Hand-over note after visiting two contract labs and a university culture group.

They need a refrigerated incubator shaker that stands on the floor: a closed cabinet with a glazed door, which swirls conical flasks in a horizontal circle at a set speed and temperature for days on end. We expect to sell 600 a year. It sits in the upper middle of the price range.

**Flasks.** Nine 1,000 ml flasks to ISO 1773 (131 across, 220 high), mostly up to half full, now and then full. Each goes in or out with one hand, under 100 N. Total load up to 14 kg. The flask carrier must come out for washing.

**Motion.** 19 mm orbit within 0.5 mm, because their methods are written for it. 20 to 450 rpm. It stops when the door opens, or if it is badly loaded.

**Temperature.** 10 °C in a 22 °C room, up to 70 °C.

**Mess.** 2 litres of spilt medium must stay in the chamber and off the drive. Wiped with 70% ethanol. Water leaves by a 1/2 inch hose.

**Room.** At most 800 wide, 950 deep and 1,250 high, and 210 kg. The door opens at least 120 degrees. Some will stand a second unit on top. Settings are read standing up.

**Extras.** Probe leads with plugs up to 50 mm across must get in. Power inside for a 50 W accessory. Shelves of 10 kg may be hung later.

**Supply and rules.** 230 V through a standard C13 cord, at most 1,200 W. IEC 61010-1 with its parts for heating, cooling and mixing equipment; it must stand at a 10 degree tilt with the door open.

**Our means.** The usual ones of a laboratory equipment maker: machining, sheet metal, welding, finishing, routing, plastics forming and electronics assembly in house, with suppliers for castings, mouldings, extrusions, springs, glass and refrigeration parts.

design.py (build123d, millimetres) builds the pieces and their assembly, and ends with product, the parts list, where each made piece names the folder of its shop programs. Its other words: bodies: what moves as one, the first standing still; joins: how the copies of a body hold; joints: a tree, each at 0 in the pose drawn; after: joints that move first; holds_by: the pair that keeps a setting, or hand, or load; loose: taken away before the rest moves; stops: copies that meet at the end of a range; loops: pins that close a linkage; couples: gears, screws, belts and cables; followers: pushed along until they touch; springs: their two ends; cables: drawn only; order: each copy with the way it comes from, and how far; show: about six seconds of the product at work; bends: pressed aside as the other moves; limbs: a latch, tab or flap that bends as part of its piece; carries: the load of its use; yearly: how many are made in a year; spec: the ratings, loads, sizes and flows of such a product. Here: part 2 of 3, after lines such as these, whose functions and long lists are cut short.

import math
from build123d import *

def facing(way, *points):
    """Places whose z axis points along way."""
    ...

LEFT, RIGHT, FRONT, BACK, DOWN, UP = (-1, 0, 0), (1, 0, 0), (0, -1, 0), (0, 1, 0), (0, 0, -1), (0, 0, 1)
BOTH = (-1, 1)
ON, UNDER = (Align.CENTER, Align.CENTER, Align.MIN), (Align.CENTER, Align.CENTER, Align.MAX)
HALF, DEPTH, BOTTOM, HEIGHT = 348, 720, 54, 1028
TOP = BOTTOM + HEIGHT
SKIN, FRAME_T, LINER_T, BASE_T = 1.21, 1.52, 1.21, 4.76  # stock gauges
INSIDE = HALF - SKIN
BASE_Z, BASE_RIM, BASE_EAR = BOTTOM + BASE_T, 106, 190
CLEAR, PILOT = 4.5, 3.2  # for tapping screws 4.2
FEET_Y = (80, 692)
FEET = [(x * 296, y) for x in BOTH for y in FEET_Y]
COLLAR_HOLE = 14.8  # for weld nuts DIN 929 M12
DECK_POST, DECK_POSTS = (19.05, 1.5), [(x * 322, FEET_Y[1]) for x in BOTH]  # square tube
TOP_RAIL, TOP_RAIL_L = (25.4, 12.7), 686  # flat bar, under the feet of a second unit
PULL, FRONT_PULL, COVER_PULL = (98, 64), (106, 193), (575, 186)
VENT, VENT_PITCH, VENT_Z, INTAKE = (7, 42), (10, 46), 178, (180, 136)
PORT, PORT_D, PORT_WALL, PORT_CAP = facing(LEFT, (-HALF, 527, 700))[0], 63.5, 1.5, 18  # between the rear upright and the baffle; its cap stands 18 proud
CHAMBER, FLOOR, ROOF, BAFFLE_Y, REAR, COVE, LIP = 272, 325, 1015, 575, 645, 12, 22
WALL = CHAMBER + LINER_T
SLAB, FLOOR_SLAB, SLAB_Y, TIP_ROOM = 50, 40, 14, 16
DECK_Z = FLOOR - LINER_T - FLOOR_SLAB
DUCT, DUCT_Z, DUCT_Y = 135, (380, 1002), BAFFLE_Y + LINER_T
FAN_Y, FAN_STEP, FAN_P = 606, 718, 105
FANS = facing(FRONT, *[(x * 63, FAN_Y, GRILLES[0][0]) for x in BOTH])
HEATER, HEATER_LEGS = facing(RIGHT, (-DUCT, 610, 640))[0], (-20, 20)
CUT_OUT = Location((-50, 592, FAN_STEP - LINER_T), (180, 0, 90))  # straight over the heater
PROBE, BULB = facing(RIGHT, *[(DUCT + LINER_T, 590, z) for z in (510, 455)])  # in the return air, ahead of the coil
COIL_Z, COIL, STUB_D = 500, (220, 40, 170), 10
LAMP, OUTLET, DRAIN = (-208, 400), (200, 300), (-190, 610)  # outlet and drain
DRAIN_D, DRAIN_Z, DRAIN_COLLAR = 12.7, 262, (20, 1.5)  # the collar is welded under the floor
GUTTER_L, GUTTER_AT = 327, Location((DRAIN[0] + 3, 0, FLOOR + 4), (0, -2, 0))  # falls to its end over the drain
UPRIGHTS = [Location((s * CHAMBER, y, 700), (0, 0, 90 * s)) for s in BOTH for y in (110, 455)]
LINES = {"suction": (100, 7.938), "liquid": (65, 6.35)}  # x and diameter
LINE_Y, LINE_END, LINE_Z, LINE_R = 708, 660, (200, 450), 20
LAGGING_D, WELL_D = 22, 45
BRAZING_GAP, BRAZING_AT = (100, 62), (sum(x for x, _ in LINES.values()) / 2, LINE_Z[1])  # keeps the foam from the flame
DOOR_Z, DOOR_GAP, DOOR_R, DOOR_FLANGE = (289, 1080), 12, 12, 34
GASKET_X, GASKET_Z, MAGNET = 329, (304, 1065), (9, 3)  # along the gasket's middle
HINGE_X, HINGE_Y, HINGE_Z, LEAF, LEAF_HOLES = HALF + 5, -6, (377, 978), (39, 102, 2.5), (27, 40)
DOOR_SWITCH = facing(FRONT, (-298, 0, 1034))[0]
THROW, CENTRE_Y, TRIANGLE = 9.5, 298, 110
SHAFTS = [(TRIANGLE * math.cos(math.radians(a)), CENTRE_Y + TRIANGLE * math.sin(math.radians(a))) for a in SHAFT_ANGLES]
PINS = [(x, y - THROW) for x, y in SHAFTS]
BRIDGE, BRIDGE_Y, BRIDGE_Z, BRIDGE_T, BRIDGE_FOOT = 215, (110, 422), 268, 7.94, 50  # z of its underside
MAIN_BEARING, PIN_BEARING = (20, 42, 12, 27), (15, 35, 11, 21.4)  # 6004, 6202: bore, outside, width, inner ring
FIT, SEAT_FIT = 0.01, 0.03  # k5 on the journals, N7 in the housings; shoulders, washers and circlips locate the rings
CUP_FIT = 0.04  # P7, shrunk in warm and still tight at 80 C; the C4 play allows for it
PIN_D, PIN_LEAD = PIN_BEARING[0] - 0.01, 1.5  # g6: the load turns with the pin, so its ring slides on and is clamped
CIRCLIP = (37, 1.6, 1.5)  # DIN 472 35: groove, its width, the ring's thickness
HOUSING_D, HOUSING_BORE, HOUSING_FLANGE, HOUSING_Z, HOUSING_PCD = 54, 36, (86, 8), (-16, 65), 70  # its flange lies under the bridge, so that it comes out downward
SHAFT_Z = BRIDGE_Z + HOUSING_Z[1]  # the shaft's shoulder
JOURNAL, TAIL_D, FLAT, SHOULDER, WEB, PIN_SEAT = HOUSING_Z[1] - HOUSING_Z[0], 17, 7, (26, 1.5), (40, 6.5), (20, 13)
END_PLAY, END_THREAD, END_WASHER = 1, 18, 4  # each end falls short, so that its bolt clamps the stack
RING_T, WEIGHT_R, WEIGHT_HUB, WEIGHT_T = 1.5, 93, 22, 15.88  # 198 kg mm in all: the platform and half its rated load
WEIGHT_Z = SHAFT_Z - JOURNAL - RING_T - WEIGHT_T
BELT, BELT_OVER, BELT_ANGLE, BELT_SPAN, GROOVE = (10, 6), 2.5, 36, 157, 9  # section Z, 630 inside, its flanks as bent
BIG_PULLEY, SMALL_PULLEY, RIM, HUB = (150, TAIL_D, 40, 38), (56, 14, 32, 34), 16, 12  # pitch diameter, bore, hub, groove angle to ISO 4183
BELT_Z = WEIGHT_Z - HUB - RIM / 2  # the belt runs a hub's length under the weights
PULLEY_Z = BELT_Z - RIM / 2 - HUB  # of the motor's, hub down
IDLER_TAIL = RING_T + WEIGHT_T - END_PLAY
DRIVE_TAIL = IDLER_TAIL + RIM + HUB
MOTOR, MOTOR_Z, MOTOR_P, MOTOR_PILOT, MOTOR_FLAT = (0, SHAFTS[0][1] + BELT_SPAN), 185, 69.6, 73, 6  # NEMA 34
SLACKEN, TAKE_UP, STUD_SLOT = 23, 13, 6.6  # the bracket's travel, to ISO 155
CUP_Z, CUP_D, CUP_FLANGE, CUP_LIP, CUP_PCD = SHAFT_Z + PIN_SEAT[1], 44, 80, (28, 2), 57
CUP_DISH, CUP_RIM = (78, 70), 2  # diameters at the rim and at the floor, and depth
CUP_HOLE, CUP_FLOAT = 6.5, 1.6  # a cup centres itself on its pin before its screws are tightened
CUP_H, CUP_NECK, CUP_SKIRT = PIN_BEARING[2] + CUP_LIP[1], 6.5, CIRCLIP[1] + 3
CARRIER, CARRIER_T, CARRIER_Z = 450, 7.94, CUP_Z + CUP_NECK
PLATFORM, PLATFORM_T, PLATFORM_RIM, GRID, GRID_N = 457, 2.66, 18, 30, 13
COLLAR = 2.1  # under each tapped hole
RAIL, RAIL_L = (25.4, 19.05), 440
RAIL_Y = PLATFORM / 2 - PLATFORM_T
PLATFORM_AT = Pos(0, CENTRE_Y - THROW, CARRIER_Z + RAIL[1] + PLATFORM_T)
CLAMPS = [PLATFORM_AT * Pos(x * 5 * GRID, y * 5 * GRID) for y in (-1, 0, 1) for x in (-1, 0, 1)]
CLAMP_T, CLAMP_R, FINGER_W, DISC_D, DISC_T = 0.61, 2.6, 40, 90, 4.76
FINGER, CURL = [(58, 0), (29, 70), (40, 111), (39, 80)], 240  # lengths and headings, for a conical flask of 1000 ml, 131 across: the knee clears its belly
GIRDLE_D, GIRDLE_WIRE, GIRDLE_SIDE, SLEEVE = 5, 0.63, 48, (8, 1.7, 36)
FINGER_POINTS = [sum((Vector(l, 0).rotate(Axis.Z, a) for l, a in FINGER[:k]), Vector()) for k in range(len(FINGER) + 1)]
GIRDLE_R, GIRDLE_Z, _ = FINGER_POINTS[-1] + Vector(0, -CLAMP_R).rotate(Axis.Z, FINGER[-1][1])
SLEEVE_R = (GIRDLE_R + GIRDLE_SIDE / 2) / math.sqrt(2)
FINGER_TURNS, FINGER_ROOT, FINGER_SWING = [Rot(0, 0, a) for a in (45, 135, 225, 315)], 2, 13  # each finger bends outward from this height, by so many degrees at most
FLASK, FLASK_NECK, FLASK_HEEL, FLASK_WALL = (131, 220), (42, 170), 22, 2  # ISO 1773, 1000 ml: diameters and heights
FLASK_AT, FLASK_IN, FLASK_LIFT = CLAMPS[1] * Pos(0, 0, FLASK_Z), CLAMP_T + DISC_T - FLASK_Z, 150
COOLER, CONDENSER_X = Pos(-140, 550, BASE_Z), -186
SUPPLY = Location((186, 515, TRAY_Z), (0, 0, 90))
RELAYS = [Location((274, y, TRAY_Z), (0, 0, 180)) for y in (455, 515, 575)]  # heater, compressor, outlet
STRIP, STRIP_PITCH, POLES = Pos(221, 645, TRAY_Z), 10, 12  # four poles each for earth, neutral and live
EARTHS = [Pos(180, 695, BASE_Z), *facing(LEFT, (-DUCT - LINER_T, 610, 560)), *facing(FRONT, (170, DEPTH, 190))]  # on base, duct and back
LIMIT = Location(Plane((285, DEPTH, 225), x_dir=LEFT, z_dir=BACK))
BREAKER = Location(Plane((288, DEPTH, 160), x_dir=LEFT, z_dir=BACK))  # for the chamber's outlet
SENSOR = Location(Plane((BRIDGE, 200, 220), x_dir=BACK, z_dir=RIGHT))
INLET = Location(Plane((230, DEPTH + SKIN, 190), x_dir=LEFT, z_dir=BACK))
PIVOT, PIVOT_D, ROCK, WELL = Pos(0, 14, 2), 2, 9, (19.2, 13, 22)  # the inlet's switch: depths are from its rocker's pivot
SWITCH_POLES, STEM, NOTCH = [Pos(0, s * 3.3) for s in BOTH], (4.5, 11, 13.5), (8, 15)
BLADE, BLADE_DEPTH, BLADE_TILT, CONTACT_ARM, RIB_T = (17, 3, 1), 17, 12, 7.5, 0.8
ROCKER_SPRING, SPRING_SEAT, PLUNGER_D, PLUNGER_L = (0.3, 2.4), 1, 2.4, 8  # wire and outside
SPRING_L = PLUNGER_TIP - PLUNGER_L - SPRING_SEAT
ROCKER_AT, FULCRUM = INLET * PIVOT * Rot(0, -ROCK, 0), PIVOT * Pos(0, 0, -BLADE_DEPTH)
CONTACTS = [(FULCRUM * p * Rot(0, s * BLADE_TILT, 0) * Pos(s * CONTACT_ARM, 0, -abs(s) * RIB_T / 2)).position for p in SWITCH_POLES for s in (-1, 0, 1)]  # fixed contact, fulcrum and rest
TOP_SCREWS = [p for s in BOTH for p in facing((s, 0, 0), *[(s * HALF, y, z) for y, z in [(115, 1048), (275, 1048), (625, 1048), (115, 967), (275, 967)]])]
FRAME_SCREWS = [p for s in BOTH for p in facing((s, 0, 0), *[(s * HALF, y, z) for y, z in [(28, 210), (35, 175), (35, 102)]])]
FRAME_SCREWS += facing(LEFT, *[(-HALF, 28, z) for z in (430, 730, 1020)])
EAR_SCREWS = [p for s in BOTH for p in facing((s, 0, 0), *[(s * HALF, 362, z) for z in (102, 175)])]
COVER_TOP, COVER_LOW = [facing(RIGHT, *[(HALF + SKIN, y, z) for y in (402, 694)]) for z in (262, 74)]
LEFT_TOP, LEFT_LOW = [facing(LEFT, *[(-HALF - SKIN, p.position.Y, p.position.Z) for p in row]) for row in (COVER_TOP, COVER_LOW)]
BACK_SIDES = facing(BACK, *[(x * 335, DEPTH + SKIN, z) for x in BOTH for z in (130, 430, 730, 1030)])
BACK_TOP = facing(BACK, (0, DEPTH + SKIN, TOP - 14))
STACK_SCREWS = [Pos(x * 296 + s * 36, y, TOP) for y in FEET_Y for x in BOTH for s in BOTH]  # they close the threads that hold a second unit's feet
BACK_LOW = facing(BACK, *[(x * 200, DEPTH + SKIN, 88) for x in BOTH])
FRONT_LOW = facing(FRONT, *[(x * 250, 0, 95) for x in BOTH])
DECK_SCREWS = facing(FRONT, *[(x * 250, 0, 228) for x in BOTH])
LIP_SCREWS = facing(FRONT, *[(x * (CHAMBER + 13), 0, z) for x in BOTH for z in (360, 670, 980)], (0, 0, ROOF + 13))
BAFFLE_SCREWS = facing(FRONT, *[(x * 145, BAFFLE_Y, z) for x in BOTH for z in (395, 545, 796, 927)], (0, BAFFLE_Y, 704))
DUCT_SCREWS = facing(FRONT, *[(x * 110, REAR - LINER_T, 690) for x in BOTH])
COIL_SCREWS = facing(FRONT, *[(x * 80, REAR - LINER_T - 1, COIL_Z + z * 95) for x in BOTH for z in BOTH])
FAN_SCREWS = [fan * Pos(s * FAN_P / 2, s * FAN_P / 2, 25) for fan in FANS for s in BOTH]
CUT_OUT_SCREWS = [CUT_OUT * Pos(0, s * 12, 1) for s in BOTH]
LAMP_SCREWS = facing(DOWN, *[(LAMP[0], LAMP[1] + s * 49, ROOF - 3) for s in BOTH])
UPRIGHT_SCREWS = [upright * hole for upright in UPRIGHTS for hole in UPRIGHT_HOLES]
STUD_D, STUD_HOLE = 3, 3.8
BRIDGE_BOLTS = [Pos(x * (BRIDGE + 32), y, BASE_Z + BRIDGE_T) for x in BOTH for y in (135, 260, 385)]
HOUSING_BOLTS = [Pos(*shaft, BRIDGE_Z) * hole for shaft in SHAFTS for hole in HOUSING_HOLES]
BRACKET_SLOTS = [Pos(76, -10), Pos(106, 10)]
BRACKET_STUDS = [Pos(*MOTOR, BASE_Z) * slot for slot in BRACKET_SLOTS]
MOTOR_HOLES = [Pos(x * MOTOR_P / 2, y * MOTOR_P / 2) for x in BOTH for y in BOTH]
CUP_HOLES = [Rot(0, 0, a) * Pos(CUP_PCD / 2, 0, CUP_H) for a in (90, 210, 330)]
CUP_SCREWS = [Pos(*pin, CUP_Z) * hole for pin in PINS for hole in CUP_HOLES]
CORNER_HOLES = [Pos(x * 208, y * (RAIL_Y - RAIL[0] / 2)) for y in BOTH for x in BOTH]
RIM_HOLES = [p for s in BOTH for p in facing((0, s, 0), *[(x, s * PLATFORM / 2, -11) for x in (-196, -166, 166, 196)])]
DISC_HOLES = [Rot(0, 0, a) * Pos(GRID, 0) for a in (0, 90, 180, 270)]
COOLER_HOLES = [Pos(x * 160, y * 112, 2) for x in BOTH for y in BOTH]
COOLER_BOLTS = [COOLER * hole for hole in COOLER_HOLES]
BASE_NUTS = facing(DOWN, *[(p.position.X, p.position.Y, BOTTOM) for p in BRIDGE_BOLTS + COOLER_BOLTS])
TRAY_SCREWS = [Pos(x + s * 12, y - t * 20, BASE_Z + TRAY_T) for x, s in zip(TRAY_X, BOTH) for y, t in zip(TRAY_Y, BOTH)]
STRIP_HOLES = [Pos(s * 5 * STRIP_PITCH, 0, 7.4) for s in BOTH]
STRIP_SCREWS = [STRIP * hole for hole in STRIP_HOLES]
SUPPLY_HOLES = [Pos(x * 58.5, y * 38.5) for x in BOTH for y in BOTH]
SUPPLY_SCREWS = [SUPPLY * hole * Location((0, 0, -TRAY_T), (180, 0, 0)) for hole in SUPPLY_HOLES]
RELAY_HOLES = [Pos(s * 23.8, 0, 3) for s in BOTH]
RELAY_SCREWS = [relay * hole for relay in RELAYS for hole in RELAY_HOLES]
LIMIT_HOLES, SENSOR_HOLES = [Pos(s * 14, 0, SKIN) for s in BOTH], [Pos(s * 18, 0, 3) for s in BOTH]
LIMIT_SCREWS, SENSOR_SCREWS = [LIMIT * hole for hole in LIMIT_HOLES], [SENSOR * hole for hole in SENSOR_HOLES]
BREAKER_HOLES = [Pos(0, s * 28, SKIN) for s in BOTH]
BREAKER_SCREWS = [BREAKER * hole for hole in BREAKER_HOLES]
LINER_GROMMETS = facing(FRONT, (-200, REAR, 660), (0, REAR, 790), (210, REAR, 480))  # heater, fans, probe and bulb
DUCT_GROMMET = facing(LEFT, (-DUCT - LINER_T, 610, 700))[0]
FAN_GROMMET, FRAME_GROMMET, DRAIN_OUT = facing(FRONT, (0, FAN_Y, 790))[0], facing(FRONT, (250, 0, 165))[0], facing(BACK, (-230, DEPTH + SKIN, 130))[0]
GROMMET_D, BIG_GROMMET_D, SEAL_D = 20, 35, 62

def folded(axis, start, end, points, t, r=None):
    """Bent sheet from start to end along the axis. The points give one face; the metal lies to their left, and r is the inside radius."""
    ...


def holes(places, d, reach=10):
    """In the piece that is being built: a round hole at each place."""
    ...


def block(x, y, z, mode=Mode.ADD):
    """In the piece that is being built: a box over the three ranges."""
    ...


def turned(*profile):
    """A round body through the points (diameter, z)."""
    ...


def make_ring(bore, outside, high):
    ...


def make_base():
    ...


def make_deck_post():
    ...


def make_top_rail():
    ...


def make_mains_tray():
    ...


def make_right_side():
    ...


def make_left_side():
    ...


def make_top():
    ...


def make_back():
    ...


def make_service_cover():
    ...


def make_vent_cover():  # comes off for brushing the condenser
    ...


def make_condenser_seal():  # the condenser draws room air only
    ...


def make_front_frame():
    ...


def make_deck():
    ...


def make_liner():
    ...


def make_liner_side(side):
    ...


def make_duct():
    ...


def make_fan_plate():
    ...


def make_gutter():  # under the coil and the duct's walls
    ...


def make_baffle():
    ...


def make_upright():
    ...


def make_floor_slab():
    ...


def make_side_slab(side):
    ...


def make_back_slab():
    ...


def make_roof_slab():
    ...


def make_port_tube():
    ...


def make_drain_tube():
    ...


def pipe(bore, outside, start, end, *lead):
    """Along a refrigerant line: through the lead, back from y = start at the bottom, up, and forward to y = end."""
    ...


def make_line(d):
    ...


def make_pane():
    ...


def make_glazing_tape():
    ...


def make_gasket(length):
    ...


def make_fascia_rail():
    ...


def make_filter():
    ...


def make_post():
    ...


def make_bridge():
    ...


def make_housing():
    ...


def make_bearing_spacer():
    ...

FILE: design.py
def make_shaft(tail):
    journal, step, end, top = MAIN_BEARING[0] + FIT, END_PLAY - JOURNAL, -JOURNAL - tail, PIN_SEAT[1] + PIN_BEARING[2] - END_PLAY
    with BuildPart() as shaft:
        add(turned((0, end), (TAIL_D - 1, end), (TAIL_D - 0.03, end + 0.5), (TAIL_D - 0.03, step), (journal - 1, step), (journal, step + 0.5), (journal, 0),
                   (SHOULDER[0], 0), (SHOULDER[0], SHOULDER[1]), (WEB[0], SHOULDER[1]), (WEB[0], WEB[1]), (0, WEB[1])))
        with Locations((0, -THROW, 0)):
            add(turned((0, WEB[1]), (PIN_SEAT[0], WEB[1]), (PIN_SEAT[0], PIN_SEAT[1]), (PIN_D, PIN_SEAT[1]), (PIN_D, top - PIN_LEAD), (PIN_D - PIN_LEAD, top), (0, top)))
        block((-TAIL_D, TAIL_D), (-TAIL_D, -FLAT), (end, -JOURNAL - 1), Mode.SUBTRACT)  # the flat sets the weight against the pin
        for at, way in (((0, -THROW, top), UP), ((0, 0, end), DOWN)):
            with Locations(*facing(way, at)):
                Cylinder(3, END_THREAD, align=UNDER, mode=Mode.SUBTRACT)  # M6
    return shaft.part


def make_weight():
    with BuildPart() as weight:
        with BuildSketch() as outline:
            Circle(WEIGHT_R)
            split(bisect_by=Plane.XZ, keep=Keep.BOTTOM)
            Circle(WEIGHT_HUB)
            fillet(outline.vertices().filter_by(lambda v: abs(v.Y) < 0.01), 6)
        extrude(amount=WEIGHT_T)
        with BuildSketch():
            Circle(TAIL_D / 2 + 0.1)
            split(bisect_by=Plane.XZ.offset(FLAT + 0.1), keep=Keep.BOTTOM)
        extrude(amount=WEIGHT_T, mode=Mode.SUBTRACT)
    return weight.part


def make_pulley(pitch, bore, hub, angle):
    rim, mid, floor = pitch + 2 * BELT_OVER, HUB + RIM / 2, BELT[0] / 2 - GROOVE * math.tan(math.radians(angle / 2))
    with BuildPart() as pulley:
        add(turned((bore, 0), (hub, 0), (hub, HUB), (rim, HUB), (rim, mid - BELT[0] / 2), (rim - 2 * GROOVE, mid - floor), (rim - 2 * GROOVE, mid + floor),
                   (rim, mid + BELT[0] / 2), (rim, HUB + RIM), (bore, HUB + RIM)))
        with Locations(*facing(FRONT, (0, 0, HUB / 2))):
            Cylinder(2.5, hub, align=ON, mode=Mode.SUBTRACT)  # M5 set screw
    return pulley.part


def make_motor_bracket():
    top = MOTOR_Z - BASE_Z
    with BuildPart() as bracket:
        add(folded("Y", -46, 46, [(-46, top), (52, top), (52, 0), (124, 0)], BASE_T, 6))
        holes([Pos(0, 0, top)], MOTOR_PILOT + 0.5)
        holes([Pos(0, 0, top) * hole for hole in MOTOR_HOLES], 5.5)
        with BuildSketch(), Locations(*[slot * Pos(0, (SLACKEN - TAKE_UP) / 2) for slot in BRACKET_SLOTS]):
            SlotCenterToCenter(SLACKEN + TAKE_UP, STUD_SLOT, rotation=90)
        extrude(amount=BASE_T, mode=Mode.SUBTRACT)
    return bracket.part


def make_cup():
    seat, top, (groove, slot, _) = PIN_BEARING[1] - CUP_FIT, CUP_H + CUP_RIM, CIRCLIP
    with BuildPart() as cup:
        add(turned((seat + 1, -CUP_SKIRT), (CUP_D, -CUP_SKIRT), (CUP_D, CUP_NECK), (CUP_FLANGE, CUP_NECK), (CUP_FLANGE, top - 0.5), (CUP_FLANGE - 1, top),
                   (CUP_DISH[0], top), (CUP_DISH[1], CUP_H), (CUP_LIP[0], CUP_H), (CUP_LIP[0], PIN_BEARING[2]), (seat, PIN_BEARING[2]),
                   (seat, 0), (groove, 0), (groove, -slot), (seat, -slot), (seat, 0.5 - CUP_SKIRT)))  # skirt and circlip groove
        holes(CUP_HOLES, CUP_HOLE)
    return cup.part


def make_carrier():
    here = Pos(0, THROW - CENTRE_Y, -CARRIER_Z)
    with BuildPart() as carrier:
        with BuildSketch():
            RectangleRounded(CARRIER, CARRIER, 8)
        extrude(amount=-CARRIER_T)
        holes([here * Pos(*pin, CARRIER_Z) for pin in PINS], CUP_D + CUP_FLOAT)
        holes([here * screw for screw in CUP_SCREWS], 5, 20)
        holes(CORNER_HOLES, 6)
    return carrier.part


# ---- Platform and clamps

def make_platform():
    edge, flat = PLATFORM / 2, PLATFORM / 2 - 2 * PLATFORM_T - 1
    section = [(edge, -PLATFORM_RIM), (edge, 0), (-edge, 0), (-edge, -PLATFORM_RIM)]
    with BuildPart() as platform:
        for axis in "XY":
            add(folded(axis, -flat, flat, section, PLATFORM_T))
        with GridLocations(GRID, GRID, GRID_N, GRID_N):
            Cylinder((5 + PLATFORM_T) / 2, PLATFORM_T + COLLAR, align=UNDER)
            Cylinder(2.5, 12, mode=Mode.SUBTRACT)  # M5, for clamps
        holes(CORNER_HOLES, 6.6, 4)
        holes(RIM_HOLES, 4.5, 4)
    return platform.part


def make_rail():
    w, h = RAIL
    with BuildPart() as rail:
        block((-RAIL_L / 2, RAIL_L / 2), (-RAIL_Y, w - RAIL_Y), (-PLATFORM_T - h, -PLATFORM_T))
        chamfer(rail.edges().filter_by(Axis.X).group_by(Axis.Z)[-1].sort_by(Axis.Y)[0], 2)  # clears the platform's bend
        holes(CORNER_HOLES, 6.6, 25)
        holes(RIM_HOLES, 4, PLATFORM_T + 12)
    return rail.part


def make_clamp():
    with BuildPart() as finger:
        with BuildSketch(Plane.XZ):
            with BuildLine():
                stem = FilletPolyline(*FINGER_POINTS, radius=[CLAMP_R + CLAMP_T, CLAMP_R + CLAMP_T, CLAMP_R])
                JernArc(stem @ 1, stem % 1, CLAMP_R, -CURL)
                offset(amount=CLAMP_T, side=Side.LEFT, kind=Kind.INTERSECTION)
            make_face()
        extrude(amount=FINGER_W / 2, both=True)
    with BuildPart() as clamp:
        Cylinder(DISC_D / 2, CLAMP_T, align=ON)
        with Locations(*FINGER_TURNS):
            add(finger.part)
        holes(DISC_HOLES, 5.5, 1)
    return clamp.part


def make_clamp_disc():
    with BuildPart() as disc:
        Cylinder(DISC_D / 2, DISC_T, align=UNDER)
        with Locations(*DISC_HOLES):
            CounterSinkHole(2.75, 5.6, counter_sink_angle=90)
    return disc.part


def make_sleeve():
    d, wall, length = SLEEVE
    return make_ring(d - 2 * wall, d, length)


# ---- Bought parts

def make_girdle():
    corners = [Vector(GIRDLE_R, s * GIRDLE_SIDE / 2).rotate(Axis.Z, a) for a in (45, 135, 225, 315) for s in BOTH]
    with BuildPart() as girdle:
        with BuildLine():
            path = FilletPolyline(*corners, radius=8, close=True)
        with BuildSketch(Plane(path @ 0, z_dir=path % 0)):
            Circle(GIRDLE_D / 2)
            Circle(GIRDLE_D / 2 - GIRDLE_WIRE, mode=Mode.SUBTRACT)  # close coils
        sweep()
    return girdle.part


def make_flask():  # the user's
    (d, high), (neck, shoulder) = FLASK, FLASK_NECK
    heel, throat = Vector(d / 2 - FLASK_HEEL, FLASK_HEEL), Vector(neck / 2, shoulder)
    lean = math.atan2(heel.X - throat.X, throat.Y - heel.Y) + math.asin(FLASK_HEEL / (throat - heel).length)
    with BuildPart() as flask:
        with BuildSketch(Plane.XZ) as section:
            Polygon((0, 0), (neck / 2 + shoulder * math.tan(lean), 0), throat, (neck / 2, high), (0, high), align=None)
            fillet(section.vertices().filter_by(lambda v: v.X > 1 and v.Y < high - 1), FLASK_HEEL)
        revolve(axis=Axis.Z)
        offset(amount=-FLASK_WALL, openings=flask.faces().sort_by(Axis.Z)[-1])
    return flask.part


def make_screw(kind, d, length):
    head, high = {"pan": {2.2: (4.2, 1.8), 2.9: (5.5, 2.4), 3: (5.6, 2.4), 4: (8, 3.1), 4.2: (8, 3.5), 5: (9.5, 3.7)}, "button": {5: (9.5, 2.75), 6: (10.5, 3.3)},
                  "hex": {6: (10, 4)}, "cap": {6: (10, 6)}, "sunk": {5: (11.2, 0)}, "set": {5: (5, 0)}}[kind][d]
    with BuildPart() as screw:
        Cylinder(d / 2, length, align=UNDER)
        if kind == "hex":
            with BuildSketch():
                RegularPolygon(head / 2, 6, major_radius=False)
            extrude(amount=high)
        elif kind == "sunk":
            Cone(d / 2, head / 2, (head - d) / 2, align=UNDER)
        elif high:
            Cylinder(head / 2, high, align=ON)
            fillet(screw.edges().group_by(Axis.Z)[-1], 0.5 if kind == "cap" else 0.75 * high)
        if kind != "hex":
            with BuildSketch(Plane.XY.offset(high)):
                if kind == "pan":
                    Rectangle(0.5 * head, 0.2 * d)
                    Rectangle(0.2 * d, 0.5 * head)
                else:
                    RegularPolygon(0.3 * d, 6, major_radius=False)
            extrude(amount=-0.4 * d, mode=Mode.SUBTRACT)
    return screw.part


def make_nut(d, flats, high):
    with BuildPart() as nut:
        with BuildSketch():
            RegularPolygon(flats / 2, 6, major_radius=False)
            Circle(d / 2, mode=Mode.SUBTRACT)
        extrude(amount=high)
    return nut.part


def make_stud(d, length):
    return turned((0, 0), (d, 0), (d, length - 0.1 * d), (0.8 * d, length), (0, length))


def make_weld_nut():
    with BuildPart() as nut:
        add(make_nut(12, 19, 10))
        with Locations((0, 0, -1.4)):
            add(make_ring(12, COLLAR_HOLE - 0.1, 1.4))  # centring collar
    return nut.part


def make_race(bore, outside, wide):
    with BuildPart() as race:
        add(make_ring(bore, outside, wide))
        chamfer(race.edges().filter_by(GeomType.CIRCLE), 0.5)
    return race.part


def make_circlip():
    outer, t, lug, wide, hole, gap = CIRCLIP[0] / 2, CIRCLIP[2], 5.4, 3.4, 2.5, 6.8
    reach = outer - lug + hole
    turn = math.degrees(math.asin((gap / 2 + hole) / reach))
    with BuildPart() as clip:
        with BuildSketch() as flat:
            Circle(outer + wide)
            with Locations((0, -0.2 * wide)):
                Circle(outer - 0.8 * wide, mode=Mode.SUBTRACT)
            with Locations(Rot(0, 0, turn) * Pos(-gap / 4, -outer)):
                Rectangle(2 * hole + gap / 2, 2 * lug)
            mirror(about=Plane.YZ)
            Circle(outer, mode=Mode.INTERSECT)
            Rectangle(gap, 2 * outer, align=(Align.CENTER, Align.MAX), mode=Mode.SUBTRACT)
            fillet(flat.vertices(), 0.2 * wide)
            with Locations(*[Rot(0, 0, s * turn) * Pos(0, -reach) for s in BOTH]):
                Circle(hole / 2, mode=Mode.SUBTRACT)  # for the pliers
        extrude(amount=t)
    return clip.part


def make_grommet(hole, bore, panel):
    rim, lip = hole + 5, hole + 2.5
    return turned((bore, 2), (rim, 2), (rim, 0), (hole, 0), (hole, -panel), (lip, -panel), (hole, -panel - 2), (bore, -panel - 2))


def make_foot():
    with BuildPart() as foot:
        add(turned((0, 6), (52, 6), (52, 9), (44, 13), (20, 19), (12, 20), (12, 90), (0, 90)))
        with BuildSketch(Plane.XY.offset(21)):
            RegularPolygon(9.5, 6, major_radius=False)
        extrude(amount=11)
    return foot.part


def make_leaf(side):
    """Half a hinge about its pin. The frame's leaf, side 1, carries the pin."""
    w, h, t = LEAF
    knuckle, face = h / 7, HALF - HINGE_X
    with BuildPart() as leaf:
        with BuildSketch(Plane.YZ.offset(face)) as plate:
            with Locations((side * w / 2, 0)):
                Rectangle(w, h)
            fillet(plate.vertices().filter_by(lambda v: abs(v.X) > 1), 6)
        extrude(amount=t)
        Cylinder(-face - 0.2, h)
        with Locations(*[(0, 0, k * knuckle) for k in range(-3, 4) if (k % 2 == 0) == (side > 0)]):
            Box(-2 * face + 1, -2 * face + 1, knuckle + 0.2 * (side < 0), mode=Mode.SUBTRACT)
        Cylinder(2.5 + 0.05 * (side < 0), h, mode=Mode.ADD if side > 0 else Mode.SUBTRACT)
        holes(facing(RIGHT, *[(face, side * LEAF_HOLES[0], s * LEAF_HOLES[1]) for s in BOTH]), 5.5)
    return leaf.part


def make_snap_in(w, h, proud, deep, panel, pocket):
    """A flanged box that snaps into a cut-out 10 smaller than its flange."""
    with BuildPart() as body:
        with BuildSketch():
            RectangleRounded(w, h, 4)
        extrude(amount=proud)
        with BuildSketch():
            RectangleRounded(w - 10.4, h - 10.4, 3)
        extrude(amount=-deep)
        with BuildSketch(Plane.YZ):
            for s in BOTH:
                Polygon((s * (h / 2 - 5.4), -panel - 0.05), (s * (h / 2 - 4.4), -panel - 0.05), (s * (h / 2 - 5.4), -panel - 6), align=None)
        extrude(amount=w / 6, both=True)
        with BuildSketch(Plane.XY.offset(proud)):
            RectangleRounded(w - 13.6, h - 13.6, 2)
        extrude(amount=-pocket, mode=Mode.SUBTRACT)
    return body.part


def make_belt():
    r1, r2 = BIG_PULLEY[0] / 2, SMALL_PULLEY[0] / 2
    way = Vector(1, 0).rotate(Axis.Z, math.degrees(math.asin((r1 - r2) / BELT_SPAN)))
    a, b = way * r1, way * r2 + Vector(0, BELT_SPAN)
    low = BELT[0] / 2 - BELT[1] * math.tan(math.radians(BELT_ANGLE / 2))
    with BuildPart() as belt:
        with BuildLine():
            Line(a, b)
            ThreePointArc(b, (0, BELT_SPAN + r2), (-b.X, b.Y))
            Line((-b.X, b.Y), (-a.X, a.Y))
            ThreePointArc((-a.X, a.Y), (0, -r1), a)
        with BuildSketch(Plane(a, x_dir=way, z_dir=b - a)):
            Polygon((BELT_OVER, -BELT[0] / 2), (BELT_OVER, BELT[0] / 2), (BELT_OVER - BELT[1], low), (BELT_OVER - BELT[1], -low), align=None)
        sweep()
    return belt.part


def make_motor():
    with BuildPart() as motor:
        with BuildSketch():
            RectangleRounded(86, 86, 6)
        extrude(amount=-90)
        Cylinder(MOTOR_PILOT / 2, 2, align=ON)
        holes([Pos(0, 0, -15)], SMALL_PULLEY[1] + 0.1, 20)
        holes(MOTOR_HOLES, 5)
    return motor.part


def make_motor_shaft():
    with BuildPart() as shaft:
        add(turned((0, -35), (SMALL_PULLEY[1], -35), (SMALL_PULLEY[1], 36), (0, 36)))
        block((-10, 10), (-10, -MOTOR_FLAT), (8, 36), Mode.SUBTRACT)
    return shaft.part


def make_fan_frame():
    with BuildPart() as frame:
        with BuildSketch():
            RectangleRounded(120, 120, 6)
            Circle(57.8, mode=Mode.SUBTRACT)
            with GridLocations(FAN_P, FAN_P, 2, 2):
                Circle(2.15, mode=Mode.SUBTRACT)
        extrude(amount=25)
        with Locations((0, 0, 22)):
            Cylinder(22, 3, align=ON)
            Box(118, 4, 3, align=ON)
            Box(4, 118, 3, align=ON)
        with Locations((0, 0, 6)):
            Cylinder(2, 16, align=ON)
    return frame.part


def make_impeller(d, hub, high, bore):
    with BuildPart() as impeller:
        Cylinder(hub / 2, high)
        with PolarLocations((d + hub) / 4 - 4, 5), Locations(Rot(32, 0, 0)):
            Box((d - hub) / 2 + 2, 1.5 * high, 1.5)
        Cylinder(bore / 2, high, mode=Mode.SUBTRACT)
    return impeller.part


def make_heater():
    bend = 210 - HEATER_LEGS[1] - 4.25
    with BuildPart() as heater:
        with BuildSketch(Plane.XY.offset(bend)), Locations((HEATER_LEGS[1], 0)):
            Circle(4.25)
        revolve(axis=Axis((0, 0, bend), FRONT), revolution_arc=180)
        with Locations(*[(leg, 0, 0) for leg in HEATER_LEGS]):
            add(turned((0, -36), (8, -36), (12, -28), (12, -15), (14, -15), (14, 0), (21, 0), (21, 5), (8.5, 5), (8.5, bend), (0, bend)))  # silicone is moulded over each lead
            with Locations(*[(0, 0, z) for z in range(30, int(bend), 15)]):
                Cylinder(12, 1)  # every third fin
    return heater.part


def make_cut_out():
    with BuildPart() as switch:
        with BuildSketch():
            SlotOverall(32, 17, rotation=90)
        extrude(amount=1)
        Cylinder(7.5, 16, align=ON)  # potted, with its leads
        holes([Pos(0, s * 12) for s in BOTH], 3.4)
    return switch.part


def make_probe(d, length):
    return turned((0, -length), (d, -length), (d, -10), (8, -10), (8, 0), (13, 0), (13, 6), (6, 6), (6, 16), (0, 16))


def make_thermostat():
    with BuildPart() as body:
        Box(40, 36, 30, align=UNDER)
        with Locations((0, 0, -30)), GridLocations(20, 0, 2, 1):
            Box(0.8, 6.3, 9, align=UNDER)
        holes([Pos()], 6.1)
        holes(LIMIT_HOLES, 4)
    return body.part


def make_spindle():
    with BuildPart() as spindle:
        add(turned((0, -10), (6, -10), (6, 7), (0, 7)))
        block((-3, 3), (-0.5, 0.5), (5.5, 7), Mode.SUBTRACT)  # set by screwdriver
    return spindle.part


def make_breaker():
    with BuildPart() as breaker:
        Box(38, 66, 48, align=UNDER)
        Box(34, 40, SKIN + 2, align=ON)
        with Locations((0, -9, SKIN + 2), (0, 9, SKIN + 2)):
            Cylinder(5, 2, align=ON)  # test and reset
        with Locations((0, 0, -48)), GridLocations(18, 36, 2, 2):
            Box(0.8, 6.3, 9, align=UNDER)
        holes(BREAKER_HOLES, 4)
    return breaker.part


def make_sensor():
    with BuildPart() as sensor:
        Box(46, 20, 3, align=ON)
        Box(24, 20, 12, align=ON)
        holes(SENSOR_HOLES, CLEAR)
    return sensor.part


def make_line_foam():
    with BuildPart() as foam:
        with BuildSketch(Plane.XZ.offset(-REAR - LINER_T)), Locations(BRAZING_AT):
            SlotOverall(*BRAZING_GAP)
        extrude(amount=-SLAB)
        for (x, _), d in zip(LINES.values(), (LAGGING_D, STUB_D)):
            add(pipe(0, d, LINE_END, REAR).moved(Pos(x, 0)), mode=Mode.SUBTRACT)
    return foam.part


def make_evaporator():
    w, d, h = COIL
    with BuildPart() as coil:
        with Locations((0, -d / 2, 0)), GridLocations(10, 0, 23, 1):
            Box(1, d, h)  # every second fin
        with Locations(*[Location((0, y, z), (0, 90, 0)) for y in (-11, 11 - d) for z in (-50, 0, 50)]):
            Cylinder(4.75, w + 24)
        for s in BOTH:
            block((-w / 2, w / 2), (-1, 0), (s * (h / 2 - 10), s * (h / 2 + 20)))
        block((1 - DUCT, DUCT - 1), (DUCT_Y + 3 - REAR, 1 - d), (h / 2 - 1, h / 2))  # turns the air into the fins
        for x, tube in LINES.values():
            with Locations(*facing(BACK, (x, -11, LINE_Z[1] - COIL_Z))):
                add(socket(tube, LINE_END - REAR + LINER_T + 11))
        holes([Pos(0, LINER_T - REAR, -COIL_Z) * screw for screw in COIL_SCREWS], CLEAR, 3)
    return coil.part


def socket(tube, reach):
    """A stub whose belled end takes the tube 10 deep."""
    return turned((0, 0), (STUB_D, 0), (STUB_D, reach + 10), (tube + 0.1, reach + 10), (tube + 0.1, reach), (tube - 1.6, reach), (tube - 1.6, reach - 8), (0, reach - 8))


def make_cooler_frame():
    with BuildPart() as frame:
        block((-190, 190), (-125, 125), (0, 2))
        block((CONDENSER_X, -126), (-100, 100), (2, 210))  # condenser
        with Locations((-156, 0, 108)), GridLocations(0, 16, 1, 12):
            Box(60, 15, 176, mode=Mode.SUBTRACT)  # every fourth fin
        with Locations(*facing(RIGHT, (-126, 0, 108))):
            add(make_ring(176, 180, 45))  # shroud
            add(turned((0, 0), (6, 0), (6, 42), (70, 42), (70, 85), (0, 85)))  # fan motor
        block((-70, -55), (-20, 20), (2, 80))
        holes(COOLER_HOLES, 6.6)
    return frame.part


def make_compressor():
    with BuildPart() as compressor:
        with BuildSketch(Plane.XY.offset(18)), Locations((60, 0)):
            Ellipse(72, 92)
        extrude(amount=160)
        fillet(compressor.faces().sort_by(Axis.Z)[-1].edges(), 28)
        with Locations((60, 0, 2)), GridLocations(80, 100, 2, 2):
            Cylinder(10, 16, align=ON)  # rubber feet
        block((120, 165), (-30, 30), (60, 110))  # terminal box
    return compressor.part


def make_cooler_pipes():
    x0, y0, z0 = COOLER.position
    z = LINE_Z[0] - z0
    with BuildPart() as pipes:
        for (x, tube), start in zip(LINES.values(), [[(132, 0, z)], [(-126, 95, 195), (LINES["liquid"][0] - x0, 95, 195), (LINES["liquid"][0] - x0, 40, 195), (LINES["liquid"][0] - x0, 40, z)]]):
            start = start if len(start) > 1 else [*start, (x - x0, 0, z)]
            with BuildLine():
                path = FilletPolyline(*start, (x - x0, 80, z), radius=LINE_R)
            with BuildSketch(Plane(path @ 0, z_dir=path % 0)):
                Circle(tube / 2)
            sweep()
            with Locations(*facing(BACK, (x - x0, 80, z))):
                add(socket(tube, LINE_END - y0 - 80))
    return pipes.part


def make_supply():
    with BuildPart() as supply:
        block((-79.5, 62.5), (-48.5, 48.5), (0, 30))
        block((62.5, 79.5), (-48.5, 48.5), (0, 17))  # terminals
        with Locations((-8.5, 0, 30)), GridLocations(16, 16, 8, 5):
            Cylinder(4, 2, mode=Mode.SUBTRACT)
        holes(SUPPLY_HOLES, 3, 4)
    return supply.part


def make_relay():
    with BuildPart() as relay:
        Box(60, 45, 23, align=ON)
        with Locations(*RELAY_HOLES):
            Box(13, 10, 20, align=ON, mode=Mode.SUBTRACT)
        holes(RELAY_HOLES, 4.5)
        with Locations((0, 0, 23)), GridLocations(48, 28, 2, 2):
            Cylinder(3.5, 2, align=ON)  # terminals
    return relay.part


def make_terminal_strip():
    with BuildPart() as strip:
        Box(POLES * STRIP_PITCH - 1, 19, STRIP_HOLES[0].position.Z, align=ON)
        with GridLocations(STRIP_PITCH, 9.6, POLES, 2):
            Cylinder(3.45, 15.5, align=ON)  # over its clamp screws
        holes(STRIP_HOLES, 3.2)
    return strip.part


def make_inlet():
    with BuildPart() as inlet:
        with BuildSketch():
            RectangleRounded(31, 51.5, 2)
            SlotOverall(50, 12)
        extrude(amount=3)
        Box(27.1, 47.1, 24, align=UNDER)
        with BuildSketch(Plane.XY.offset(3)), Locations((0, -13.5)):
            Polygon((-12.3, -8.3), (12.3, -8.3), (12.3, 3.3), (7.3, 8.3), (-7.3, 8.3), (-12.3, 3.3), align=None)
        extrude(amount=-16.5, mode=Mode.SUBTRACT)
        with Locations((-7, -15.5, -14), (7, -15.5, -14), (0, -11.5, -14)):
            Box(2, 4, 15.5, align=ON)  # C14 pins
        with Locations(PIVOT):
            Box(*WELL[:2], 2 * WELL[2], mode=Mode.SUBTRACT)  # the rocker's well
        holes([PIVOT * Rot(90, 0, 0)], PIVOT_D + 0.1, WELL[1] / 2 + 1.2)
        with BuildSketch(Plane(PIVOT.position, x_dir=RIGHT, z_dir=FRONT)):  # the wall between the poles: its notch stops the rocker both ways
            notch = [Vector(STEM[0] / 2, -depth).rotate(Axis.Z, ROCK) for depth in NOTCH]
            Polygon((0, -WELL[2]), (WELL[0] / 2, -WELL[2]), (WELL[0] / 2, notch[0].Y), *notch, (0, notch[1].Y), align=None)
            mirror(about=Plane.YZ)
        extrude(amount=RIB_T, both=True)
        with Locations(*CONTACTS):
            Box(RIB_T, BLADE[1], WELL[2] - BLADE_DEPTH, align=UNDER)
            Cylinder(RIB_T / 2, BLADE[1], rotation=(90, 0, 0))
        holes([Pos(s * 20, 0) for s in BOTH], 3.4)
    return inlet.part


def make_rocker():
    with BuildPart() as rocker:
        with BuildSketch(Plane.XZ):
            Polygon((-8.8, 3.2), (0, 1.8), (8.8, 3.2), (8.2, -3), (-8.2, -3), align=None)
        extrude(amount=6.3, both=True)
        Cylinder(PIVOT_D / 2, WELL[1] + 2, rotation=(90, 0, 0))
        Box(*STEM, align=UNDER)
        with Locations((0, 0, -SPRING_SEAT)), Locations(*SWITCH_POLES):
            Cylinder(PLUNGER_D / 2 + 0.05, STEM[2], align=UNDER, mode=Mode.SUBTRACT)  # for spring and plunger
    return rocker.part


def make_rocker_plunger():
    with BuildPart() as plunger:
        Cylinder(PLUNGER_D / 2, PLUNGER_L - PLUNGER_D / 2, align=UNDER)
        with Locations((0, 0, PLUNGER_D / 2 - PLUNGER_L)):
            Sphere(PLUNGER_D / 2)
    return plunger.part


def make_contact_blade():  # tips onto its contact as the plunger crosses the fulcrum
    with BuildPart() as blade:
        Box(*BLADE, align=ON)
        holes([Rot(90, 0, 0)], RIB_T)  # its seat on the fulcrum
    return blade.part


def make_lamp_base():
    with BuildPart() as base:
        add(turned((0, -25), (GROMMET_D - 1, -25), (GROMMET_D - 1, 0), (112, 0), (112, 3), (88, 3), (88, 10), (0, 10)))
        add(turned((0, 10), (24, 10), (24, 30), (40, 42), (40, 52), (24, 60), (0, 60)))  # bulb
        holes([Pos(0, s * 49) for s in BOTH], CLEAR)
    return base.part


def make_lamp_glass():
    with BuildPart() as glass:
        with Locations((0, 0, 10)):
            Cylinder(43, 60, align=ON)
        fillet(glass.edges().group_by(Axis.Z)[-1], 30)
        offset(amount=-3, openings=glass.faces().sort_by(Axis.Z)[0])
    return glass.part


def make_key_switch():
    with BuildPart() as switch:
        Box(6, 6, 3.5, align=ON)
        Box(9, 5.2, 0.3, align=ON)  # its legs
        holes([Pos(0, 0, 3.5)], 3.6, 2)
    return switch.part


def make_bar(x, y, z):
    with BuildPart() as bar:
        Box(x, y, z, align=ON)
    return bar.part


if __name__ == "__main__":
    def upright_at(y):
        """For flat pieces that stand across the cabinet: their z runs from y to the front."""
        return Plane.XZ.offset(-y).location

    tapper, machine, rim_screw, strip_screw = make_screw("pan", 4.2, 9.5), make_screw("pan", 4, 8), make_screw("pan", 4, 10), make_screw("pan", 3, 12)
    small_tapper, board_screw, bolt, end_bolt = make_screw("pan", 2.9, 6.5), make_screw("pan", 2.2, 6.5), make_screw("hex", 6, 20), make_screw("hex", 6, 16)

    foot, foot_pad, foot_nut, lock_nut = make_foot(), turned((0, 0), (50, 0), (50, 6), (0, 6)), make_weld_nut(), make_nut(12, 18, 6)
    housing, weight, cup, idler = make_housing(), make_weight(), make_cup(), make_shaft(IDLER_TAIL)
    bearing_spacer, circlip, base_nut, earth_nut, earth_ring = make_bearing_spacer(), make_circlip(), make_nut(6, 10, 7), make_nut(4, 7, 3.2), make_ring(4.3, 10, 1.6)
    main_inner, pin_inner = [make_race(bore, ring, wide) for bore, _, wide, ring in (MAIN_BEARING, PIN_BEARING)]
    main_outer, pin_outer = [make_race(ring + 0.6, outside, wide) for _, outside, wide, ring in (MAIN_BEARING, PIN_BEARING)]
    bearings = [Pos(*shaft, z) for shaft in SHAFTS for z in (SHAFT_Z - JOURNAL, SHAFT_Z - MAIN_BEARING[2])]
    tail_ends = facing(DOWN, *[(*shaft, z) for shaft, z in zip(SHAFTS, (WEIGHT_Z - HUB - RIM, WEIGHT_Z, WEIGHT_Z))])
    pin_ends = [Pos(*pin, CUP_Z + PIN_BEARING[2]) for pin in PINS]
    ring, tail_washer, pin_washer, set_screw = make_ring(TAIL_D, 24, RING_T), make_ring(6.4, 25, END_WASHER), make_ring(6.4, 20, END_WASHER), make_screw("set", 5, 10)
    clamp, disc, girdle, sleeve = make_clamp(), make_clamp_disc(), make_girdle(), make_sleeve()
    disc_top, clamp_screw, rail = Pos(0, 0, CLAMP_T + DISC_T), make_screw("sunk", 5, 12), make_rail()
    sleeves = [Rot(0, 0, a) * Location((SLEEVE_R, SLEEVE[2] / 2, GIRDLE_Z), (90, 0, 0)) for a in (0, 90, 180, 270)]
    upright, grommet = make_upright(), make_grommet(GROMMET_D, 5, LINER_T)
    fan_frame, fan_rotor, relay = make_fan_frame(), make_impeller(114, 44, 19, 4.1), make_relay()
    pane, tape, fascia_rail, post = make_pane(), make_glazing_tape(), make_fascia_rail(), make_post()
    key_switch, key_stem = make_key_switch(), turned((0, 2), (3.5, 2), (3.5, 9.5), (0, 9.5))
    glazing = -DOOR_GAP - SKIN
    long, short = GASKET_Z[1] - GASKET_Z[0], 2 * GASKET_X
    stiles = [Location(Plane((s * GASKET_X, -DOOR_GAP, sum(GASKET_Z) / 2), x_dir=(0, 0, s), z_dir=BACK)) for s in BOTH]
    rails = [Location(Plane((0, -DOOR_GAP, z), x_dir=(-s, 0, 0), z_dir=BACK)) for s, z in zip(BOTH, GASKET_Z)]
    gasket_stile, gasket_rail, long_magnet, short_magnet = make_gasket(long), make_gasket(short), make_bar(long - 12, *MAGNET), make_bar(short - 12, *MAGNET)
    frame_leaf, door_leaf, hinge_screw = make_leaf(1), make_leaf(-1), make_screw("button", 5, 10)
    clinch_nut = turned((5, -0.9), (6.4, -0.9), (6.4, 0), (8.7, 0), (8.7, 2), (5, 2))
    side_pull, display_filter, heater_nut = make_snap_in(*PULL, 1.6, 18, SKIN, 18), make_filter(), make_nut(14, 21, 7)
    floor_seal, washer = make_grommet(SEAL_D, HOUSING_D - 2, LINER_T), make_ring(6.4, 18, 1.6)
    cap_screw, motor_screw, cup_screw = make_screw("cap", 6, 16), make_screw("button", 5, 12), make_screw("pan", 5, 16)
    platform_screw, fan_screw, supply_screw = make_screw("button", 6, 30), make_screw("pan", 4.2, 32), make_screw("pan", 3, 6)
    deck_post, top_rail, cup_washer, probe_nut = make_deck_post(), make_top_rail(), make_ring(5.3, 10, 1), make_nut(8, 13, 4)
    bracket_stud, fascia_stud, stack_screw = make_stud(6, 20), make_stud(STUD_D, 8), make_screw("button", 6, 12)
    rocker_plunger, contact_blade = make_rocker_plunger(), make_contact_blade()
    rocker_spring = make_ring(ROCKER_SPRING[1] - 2 * ROCKER_SPRING[0], ROCKER_SPRING[1], SPRING_L)
    suction_x = LINES["suction"][0]
    assembly = Compound(children=[
        Location() * make_base(),  # Base-1
        *[Pos(*p, BASE_Z) * foot_nut for p in FEET],  # Weld nut
        *[Pos(*p, BASE_Z) * deck_post for p in DECK_POSTS],  # Deck post
        *[p * Pos(0, 0, -BASE_T) * bracket_stud for p in BRACKET_STUDS],  # Bracket stud
        *[Pos(*p) * foot for p in FEET],  # Foot
        *[Pos(*p) * foot_pad for p in FEET],  # Foot pad
        *[Pos(*p, BOTTOM - 6) * lock_nut for p in FEET],  # Lock nut
        Location() * make_bridge(),  # Bridge-1
        *[p * bolt for p in BRIDGE_BOLTS],  # Bridge bolt
        SENSOR * make_sensor(),  # Vibration sensor-1
        *[p * machine for p in SENSOR_SCREWS],  # Sensor screw
        *[Pos(*p, BRIDGE_Z) * housing for p in SHAFTS],  # Housing
        *[p * cap_screw for p in HOUSING_BOLTS],  # Housing screw
        *[p * main_outer for p in bearings],  # Main bearing outer
        *[p * main_inner for p in bearings],  # Main bearing inner
        *[p * Pos(0, 0, MAIN_BEARING[2]) * bearing_spacer for p in bearings[::2]],  # Bearing spacer
        Pos(*SHAFTS[0], SHAFT_Z) * make_shaft(DRIVE_TAIL),  # Drive shaft-1
        *[Pos(*p, SHAFT_Z) * idler for p in SHAFTS[1:]],  # Idler shaft
        *[Pos(*p, WEIGHT_Z + WEIGHT_T) * ring for p in SHAFTS],  # Support ring
        *[Pos(*p, WEIGHT_Z) * weight for p in SHAFTS],  # Counterweight
        Location((*SHAFTS[0], WEIGHT_Z), (0, 180, 0)) * make_pulley(*BIG_PULLEY),  # Drive pulley-1
        Pos(*MOTOR, PULLEY_Z) * make_pulley(*SMALL_PULLEY),  # Motor pulley-1
        *[p * set_screw for p in facing(FRONT, (0, SHAFTS[0][1] - FLAT - 10, WEIGHT_Z - HUB / 2), (0, MOTOR[1] - MOTOR_FLAT - 10, PULLEY_Z + HUB / 2))],  # Set screw
        *[p * tail_washer for p in tail_ends],  # Tail washer
        *[p * Pos(0, 0, END_WASHER) * end_bolt for p in tail_ends],  # Tail bolt
        Pos(*SHAFTS[0], BELT_Z) * make_belt(),  # Belt-1
        Pos(*MOTOR, BASE_Z) * make_motor_bracket(),  # Motor bracket-1
        *[p * Pos(0, 0, BASE_T) * washer for p in BRACKET_STUDS],  # Bracket washer
        *[p * Pos(0, 0, BASE_T + 1.6) * base_nut for p in BRACKET_STUDS],  # Bracket nut
        Pos(*MOTOR, MOTOR_Z) * make_motor(),  # Motor-1
        Pos(*MOTOR, MOTOR_Z) * make_motor_shaft(),  # Motor shaft-1
        *[Pos(*MOTOR, MOTOR_Z + BASE_T) * p * motor_screw for p in MOTOR_HOLES],  # Motor screw
        *[Pos(*p, CUP_Z) * pin_inner for p in PINS],  # Pin bearing inner
        *[Pos(*p, CUP_Z) * pin_outer for p in PINS],  # Pin bearing outer
        *[Pos(*p, CUP_Z) * cup for p in PINS],  # Cup
        *[Pos(*p, CUP_Z - CIRCLIP[2]) * circlip for p in PINS],  # Circlip
        *[p * pin_washer for p in pin_ends],  # Pin washer
        *[p * Pos(0, 0, END_WASHER) * end_bolt for p in pin_ends],  # Pin bolt
        *[p * cup_washer for p in CUP_SCREWS],  # Cup washer
        *[p * Pos(0, 0, 1) * cup_screw for p in CUP_SCREWS],  # Cup screw
        Pos(0, CENTRE_Y - THROW, CARRIER_Z) * make_carrier(),  # Carrier-1
        PLATFORM_AT * make_platform(),  # Platform-1
        *[PLATFORM_AT * Rot(0, 0, a) * rail for a in (0, 180)],  # Platform rail
        *[PLATFORM_AT * p * rim_screw for p in RIM_HOLES],  # Rim screw
        *[PLATFORM_AT * p * platform_screw for p in CORNER_HOLES],  # Platform screw
        *[p * clamp for p in CLAMPS],  # Flask clamp
        *[p * disc_top * disc for p in CLAMPS],  # Clamp disc
        *[p * disc_top * hole * clamp_screw for p in CLAMPS for hole in DISC_HOLES],  # Clamp screw
        *[p * Pos(0, 0, GIRDLE_Z) * girdle for p in CLAMPS],  # Girdle spring
        *[p * place * sleeve for p in CLAMPS for place in sleeves],  # Sleeve
        FLASK_AT * make_flask(),  # Conical flask-1
        COOLER * make_cooler_frame(),  # Condenser-1
        COOLER * facing(RIGHT, (-100, 0, 108))[0] * make_impeller(170, 48, 22, 6.1),  # Condenser fan-1
        COOLER * make_compressor(),  # Compressor-1
        COOLER * make_cooler_pipes(),  # Compressor pipes-1
        *[p * end_bolt for p in COOLER_BOLTS],  # Condenser bolt
        *[p * base_nut for p in BASE_NUTS],  # Base nut
        Plane.YZ.offset(-INSIDE).location * Pos(COOLER.position.Y, VENT_Z) * make_condenser_seal(),  # Condenser seal-1
        Pos(suction_x, 0) * make_line(LINES["suction"][1]),  # Suction line-1
        Pos(LINES["liquid"][0], 0) * make_line(LINES["liquid"][1]),  # Liquid line-1
        Pos(suction_x, 0) * pipe(STUB_D, LAGGING_D, COOLER.position.Y, REAR + LINER_T, (-suction_x - 7, COOLER.position.Y, LINE_Z[0])),  # Lagging-1
        Location() * make_line_foam(),  # Line foam-1
        Location() * make_mains_tray(),  # Mains tray-1
        *[p * machine for p in TRAY_SCREWS],  # Tray screw
        SUPPLY * make_supply(),  # Power supply-1
        *[p * supply_screw for p in SUPPLY_SCREWS],  # Supply screw
        *[p * relay for p in RELAYS],  # Relay
        *[p * machine for p in RELAY_SCREWS],  # Relay screw
        STRIP * make_terminal_strip(),  # Terminal strip-1
        *[p * strip_screw for p in STRIP_SCREWS],  # Strip screw
        *[p * earth_ring for p in EARTHS],  # Earth terminal
        *[p * Pos(0, 0, 1.6) * machine for p in EARTHS],  # Earth screw
        *[p * Location((0, 0, -t), (180, 0, 0)) * earth_nut for p, t in zip(EARTHS[1:], (LINER_T, SKIN))],  # Earth nut
        Location() * make_liner(),  # Liner-1
        Location() * make_liner_side(-1),  # Left wall-1
        Location() * make_liner_side(1),  # Right wall-1
        PORT * Pos(0, 0, CHAMBER - HALF) * make_port_tube(),  # Port tube-1
        PORT * Pos(0, 0, PORT_CAP) * turned((0, 0), (65, 0), (68, -1.5), (68, 0.5 - PORT_CAP), (PORT_D - 0.5, 0.5 - PORT_CAP), (PORT_D - 0.5, -2), (0, -2)),  # Port cap-1
        Pos(*DRAIN, DRAIN_Z) * make_drain_tube(),  # Drain tube-1
        GUTTER_AT * make_gutter(),  # Gutter-1
        *[Pos(*p, FLOOR) * floor_seal for p in SHAFTS],  # Floor seal
        *[p * grommet for p in [*LINER_GROMMETS, FAN_GROMMET, DUCT_GROMMET]],  # Grommet
        Location() * make_duct(),  # Duct-1
        *[p * tapper for p in DUCT_SCREWS + COIL_SCREWS],  # Duct screw
        Location() * make_fan_plate(),  # Fan plate-1
        *[p * fan_frame for p in FANS],  # Fan
        *[p * Pos(0, 0, 11.5) * fan_rotor for p in FANS],  # Fan rotor
        *[p * fan_screw for p in FAN_SCREWS],  # Fan screw
        HEATER * make_heater(),  # Heater-1
        *[HEATER * Pos(leg, 0, -LINER_T - 7) * heater_nut for leg in HEATER_LEGS],  # Heater nut
        CUT_OUT * make_cut_out(),  # Thermal cut-out-1
        *[p * small_tapper for p in CUT_OUT_SCREWS],  # Cut-out screw
        PROBE * make_probe(4, 70),  # Temperature probe-1
        BULB * make_probe(6, 85),  # Thermostat bulb-1
        *[p * Pos(0, 0, -LINER_T - 4) * probe_nut for p in (PROBE, BULB)],  # Probe nut
        Pos(0, REAR - LINER_T, COIL_Z) * make_evaporator(),  # Evaporator-1
        Location() * make_baffle(),  # Baffle-1
        *[p * tapper for p in BAFFLE_SCREWS],  # Baffle screw
        *[p * upright for p in UPRIGHTS],  # Shelf upright
        *[p * tapper for p in UPRIGHT_SCREWS],  # Upright screw
        Location((*LAMP, ROOF), (180, 0, 0)) * make_lamp_base(),  # Lamp-1
        Location((*LAMP, ROOF), (180, 0, 0)) * make_lamp_glass(),  # Lamp glass-1
        *[p * tapper for p in LAMP_SCREWS],  # Lamp screw
        Location((*OUTLET, ROOF), (180, 0, 0)) * make_snap_in(42.5, 35, 3, 25, LINER_T, 1),  # Chamber outlet-1
        Pos(0, 0, DECK_Z) * make_floor_slab(),  # Floor insulation-1
        Plane.YZ.offset(-WALL - SLAB).location * make_side_slab(-1),  # Left insulation-1
        Plane.YZ.offset(WALL).location * make_side_slab(1),  # Right insulation-1
        upright_at(REAR + LINER_T + SLAB) * make_back_slab(),  # Back insulation-1
        Pos(0, 0, ROOF + LINER_T) * make_roof_slab(),  # Roof insulation-1
        Pos(*OUTLET, ROOF + 26) * turned((0, 0), (WELL_D, 0), (WELL_D, 25), (0, 25)),  # Well plug-1
        Location() * make_deck(),  # Deck-1
        Location() * make_front_frame(),  # Front frame-1
        *[p * tapper for p in LIP_SCREWS + DECK_SCREWS],  # Frame screw
        *[p * machine for p in FRONT_LOW],  # Front screw
        FRAME_GROMMET * make_grommet(BIG_GROMMET_D, 28, FRAME_T),  # Harness grommet-1
        DOOR_SWITCH * turned((0, -26), (15.8, -26), (15.8, -7), (17, -FRAME_T - 0.05), (15.8, -FRAME_T - 0.05), (15.8, 0), (21, 0), (21, 2), (8.2, 2), (8.2, -14), (0, -14)),  # Door switch-1
        DOOR_SWITCH * turned((0, -12), (8, -12), (8, DOOR_GAP), (0, DOOR_GAP)),  # Switch plunger-1
        Location() * make_left_side(),  # Left side-1
        Location() * make_right_side(),  # Right side-1
        Location() * make_top(),  # Top-1
        *[Plane.YZ.offset(-TOP_RAIL_L / 2).location * Pos(y, TOP - SKIN - TOP_RAIL[1] / 2) * top_rail for y in FEET_Y],  # Top rail
        *[p * stack_screw for p in STACK_SCREWS],  # Stack screw
        *[p * tapper for p in FRAME_SCREWS],  # Side screw
        *[p * tapper for p in TOP_SCREWS],  # Top screw
        *[p * machine for p in EAR_SCREWS],  # Base screw
        *[Location(Plane((s * HALF, *FRONT_PULL), x_dir=BACK, z_dir=(s, 0, 0))) * side_pull for s in BOTH],  # Pocket pull
        Location() * make_service_cover(),  # Service cover-1
        Location() * make_vent_cover(),  # Vent cover-1
        *[p * tapper for p in COVER_TOP + LEFT_TOP],  # Upper cover screw
        *[p * machine for p in COVER_LOW + LEFT_LOW],  # Lower cover screw
        Location(Plane((HALF + SKIN, *COVER_PULL), x_dir=BACK, z_dir=RIGHT)) * make_snap_in(*PULL, 5, 15, SKIN, 18.4),  # Cover pull-1
        Location() * make_back(),  # Back-1
        *[p * tapper for p in BACK_SIDES + BACK_TOP],  # Back screw
        *[p * machine for p in BACK_LOW],  # Lower back screw
        DRAIN_OUT * turned((9, -36), (DRAIN_D, -36), (DRAIN_D, -14), (20, -14), (20, 0), (27, 0), (27, 6), (14, 6), (14, -10), (9, -10)),  # Drain coupling-1
        DRAIN_OUT * Pos(0, 0, -SKIN - 5) * make_nut(20, 24, 5),  # Drain nut-1
        LIMIT * make_thermostat(),  # Limit thermostat-1
        LIMIT * make_spindle(),  # Limit spindle-1
        *[p * machine for p in LIMIT_SCREWS],  # Thermostat screw
        BREAKER * make_breaker(),  # Breaker-1
        *[p * machine for p in BREAKER_SCREWS],  # Breaker screw
        INLET * make_inlet(),  # Mains inlet-1
        ROCKER_AT * make_rocker(),  # Mains rocker-1
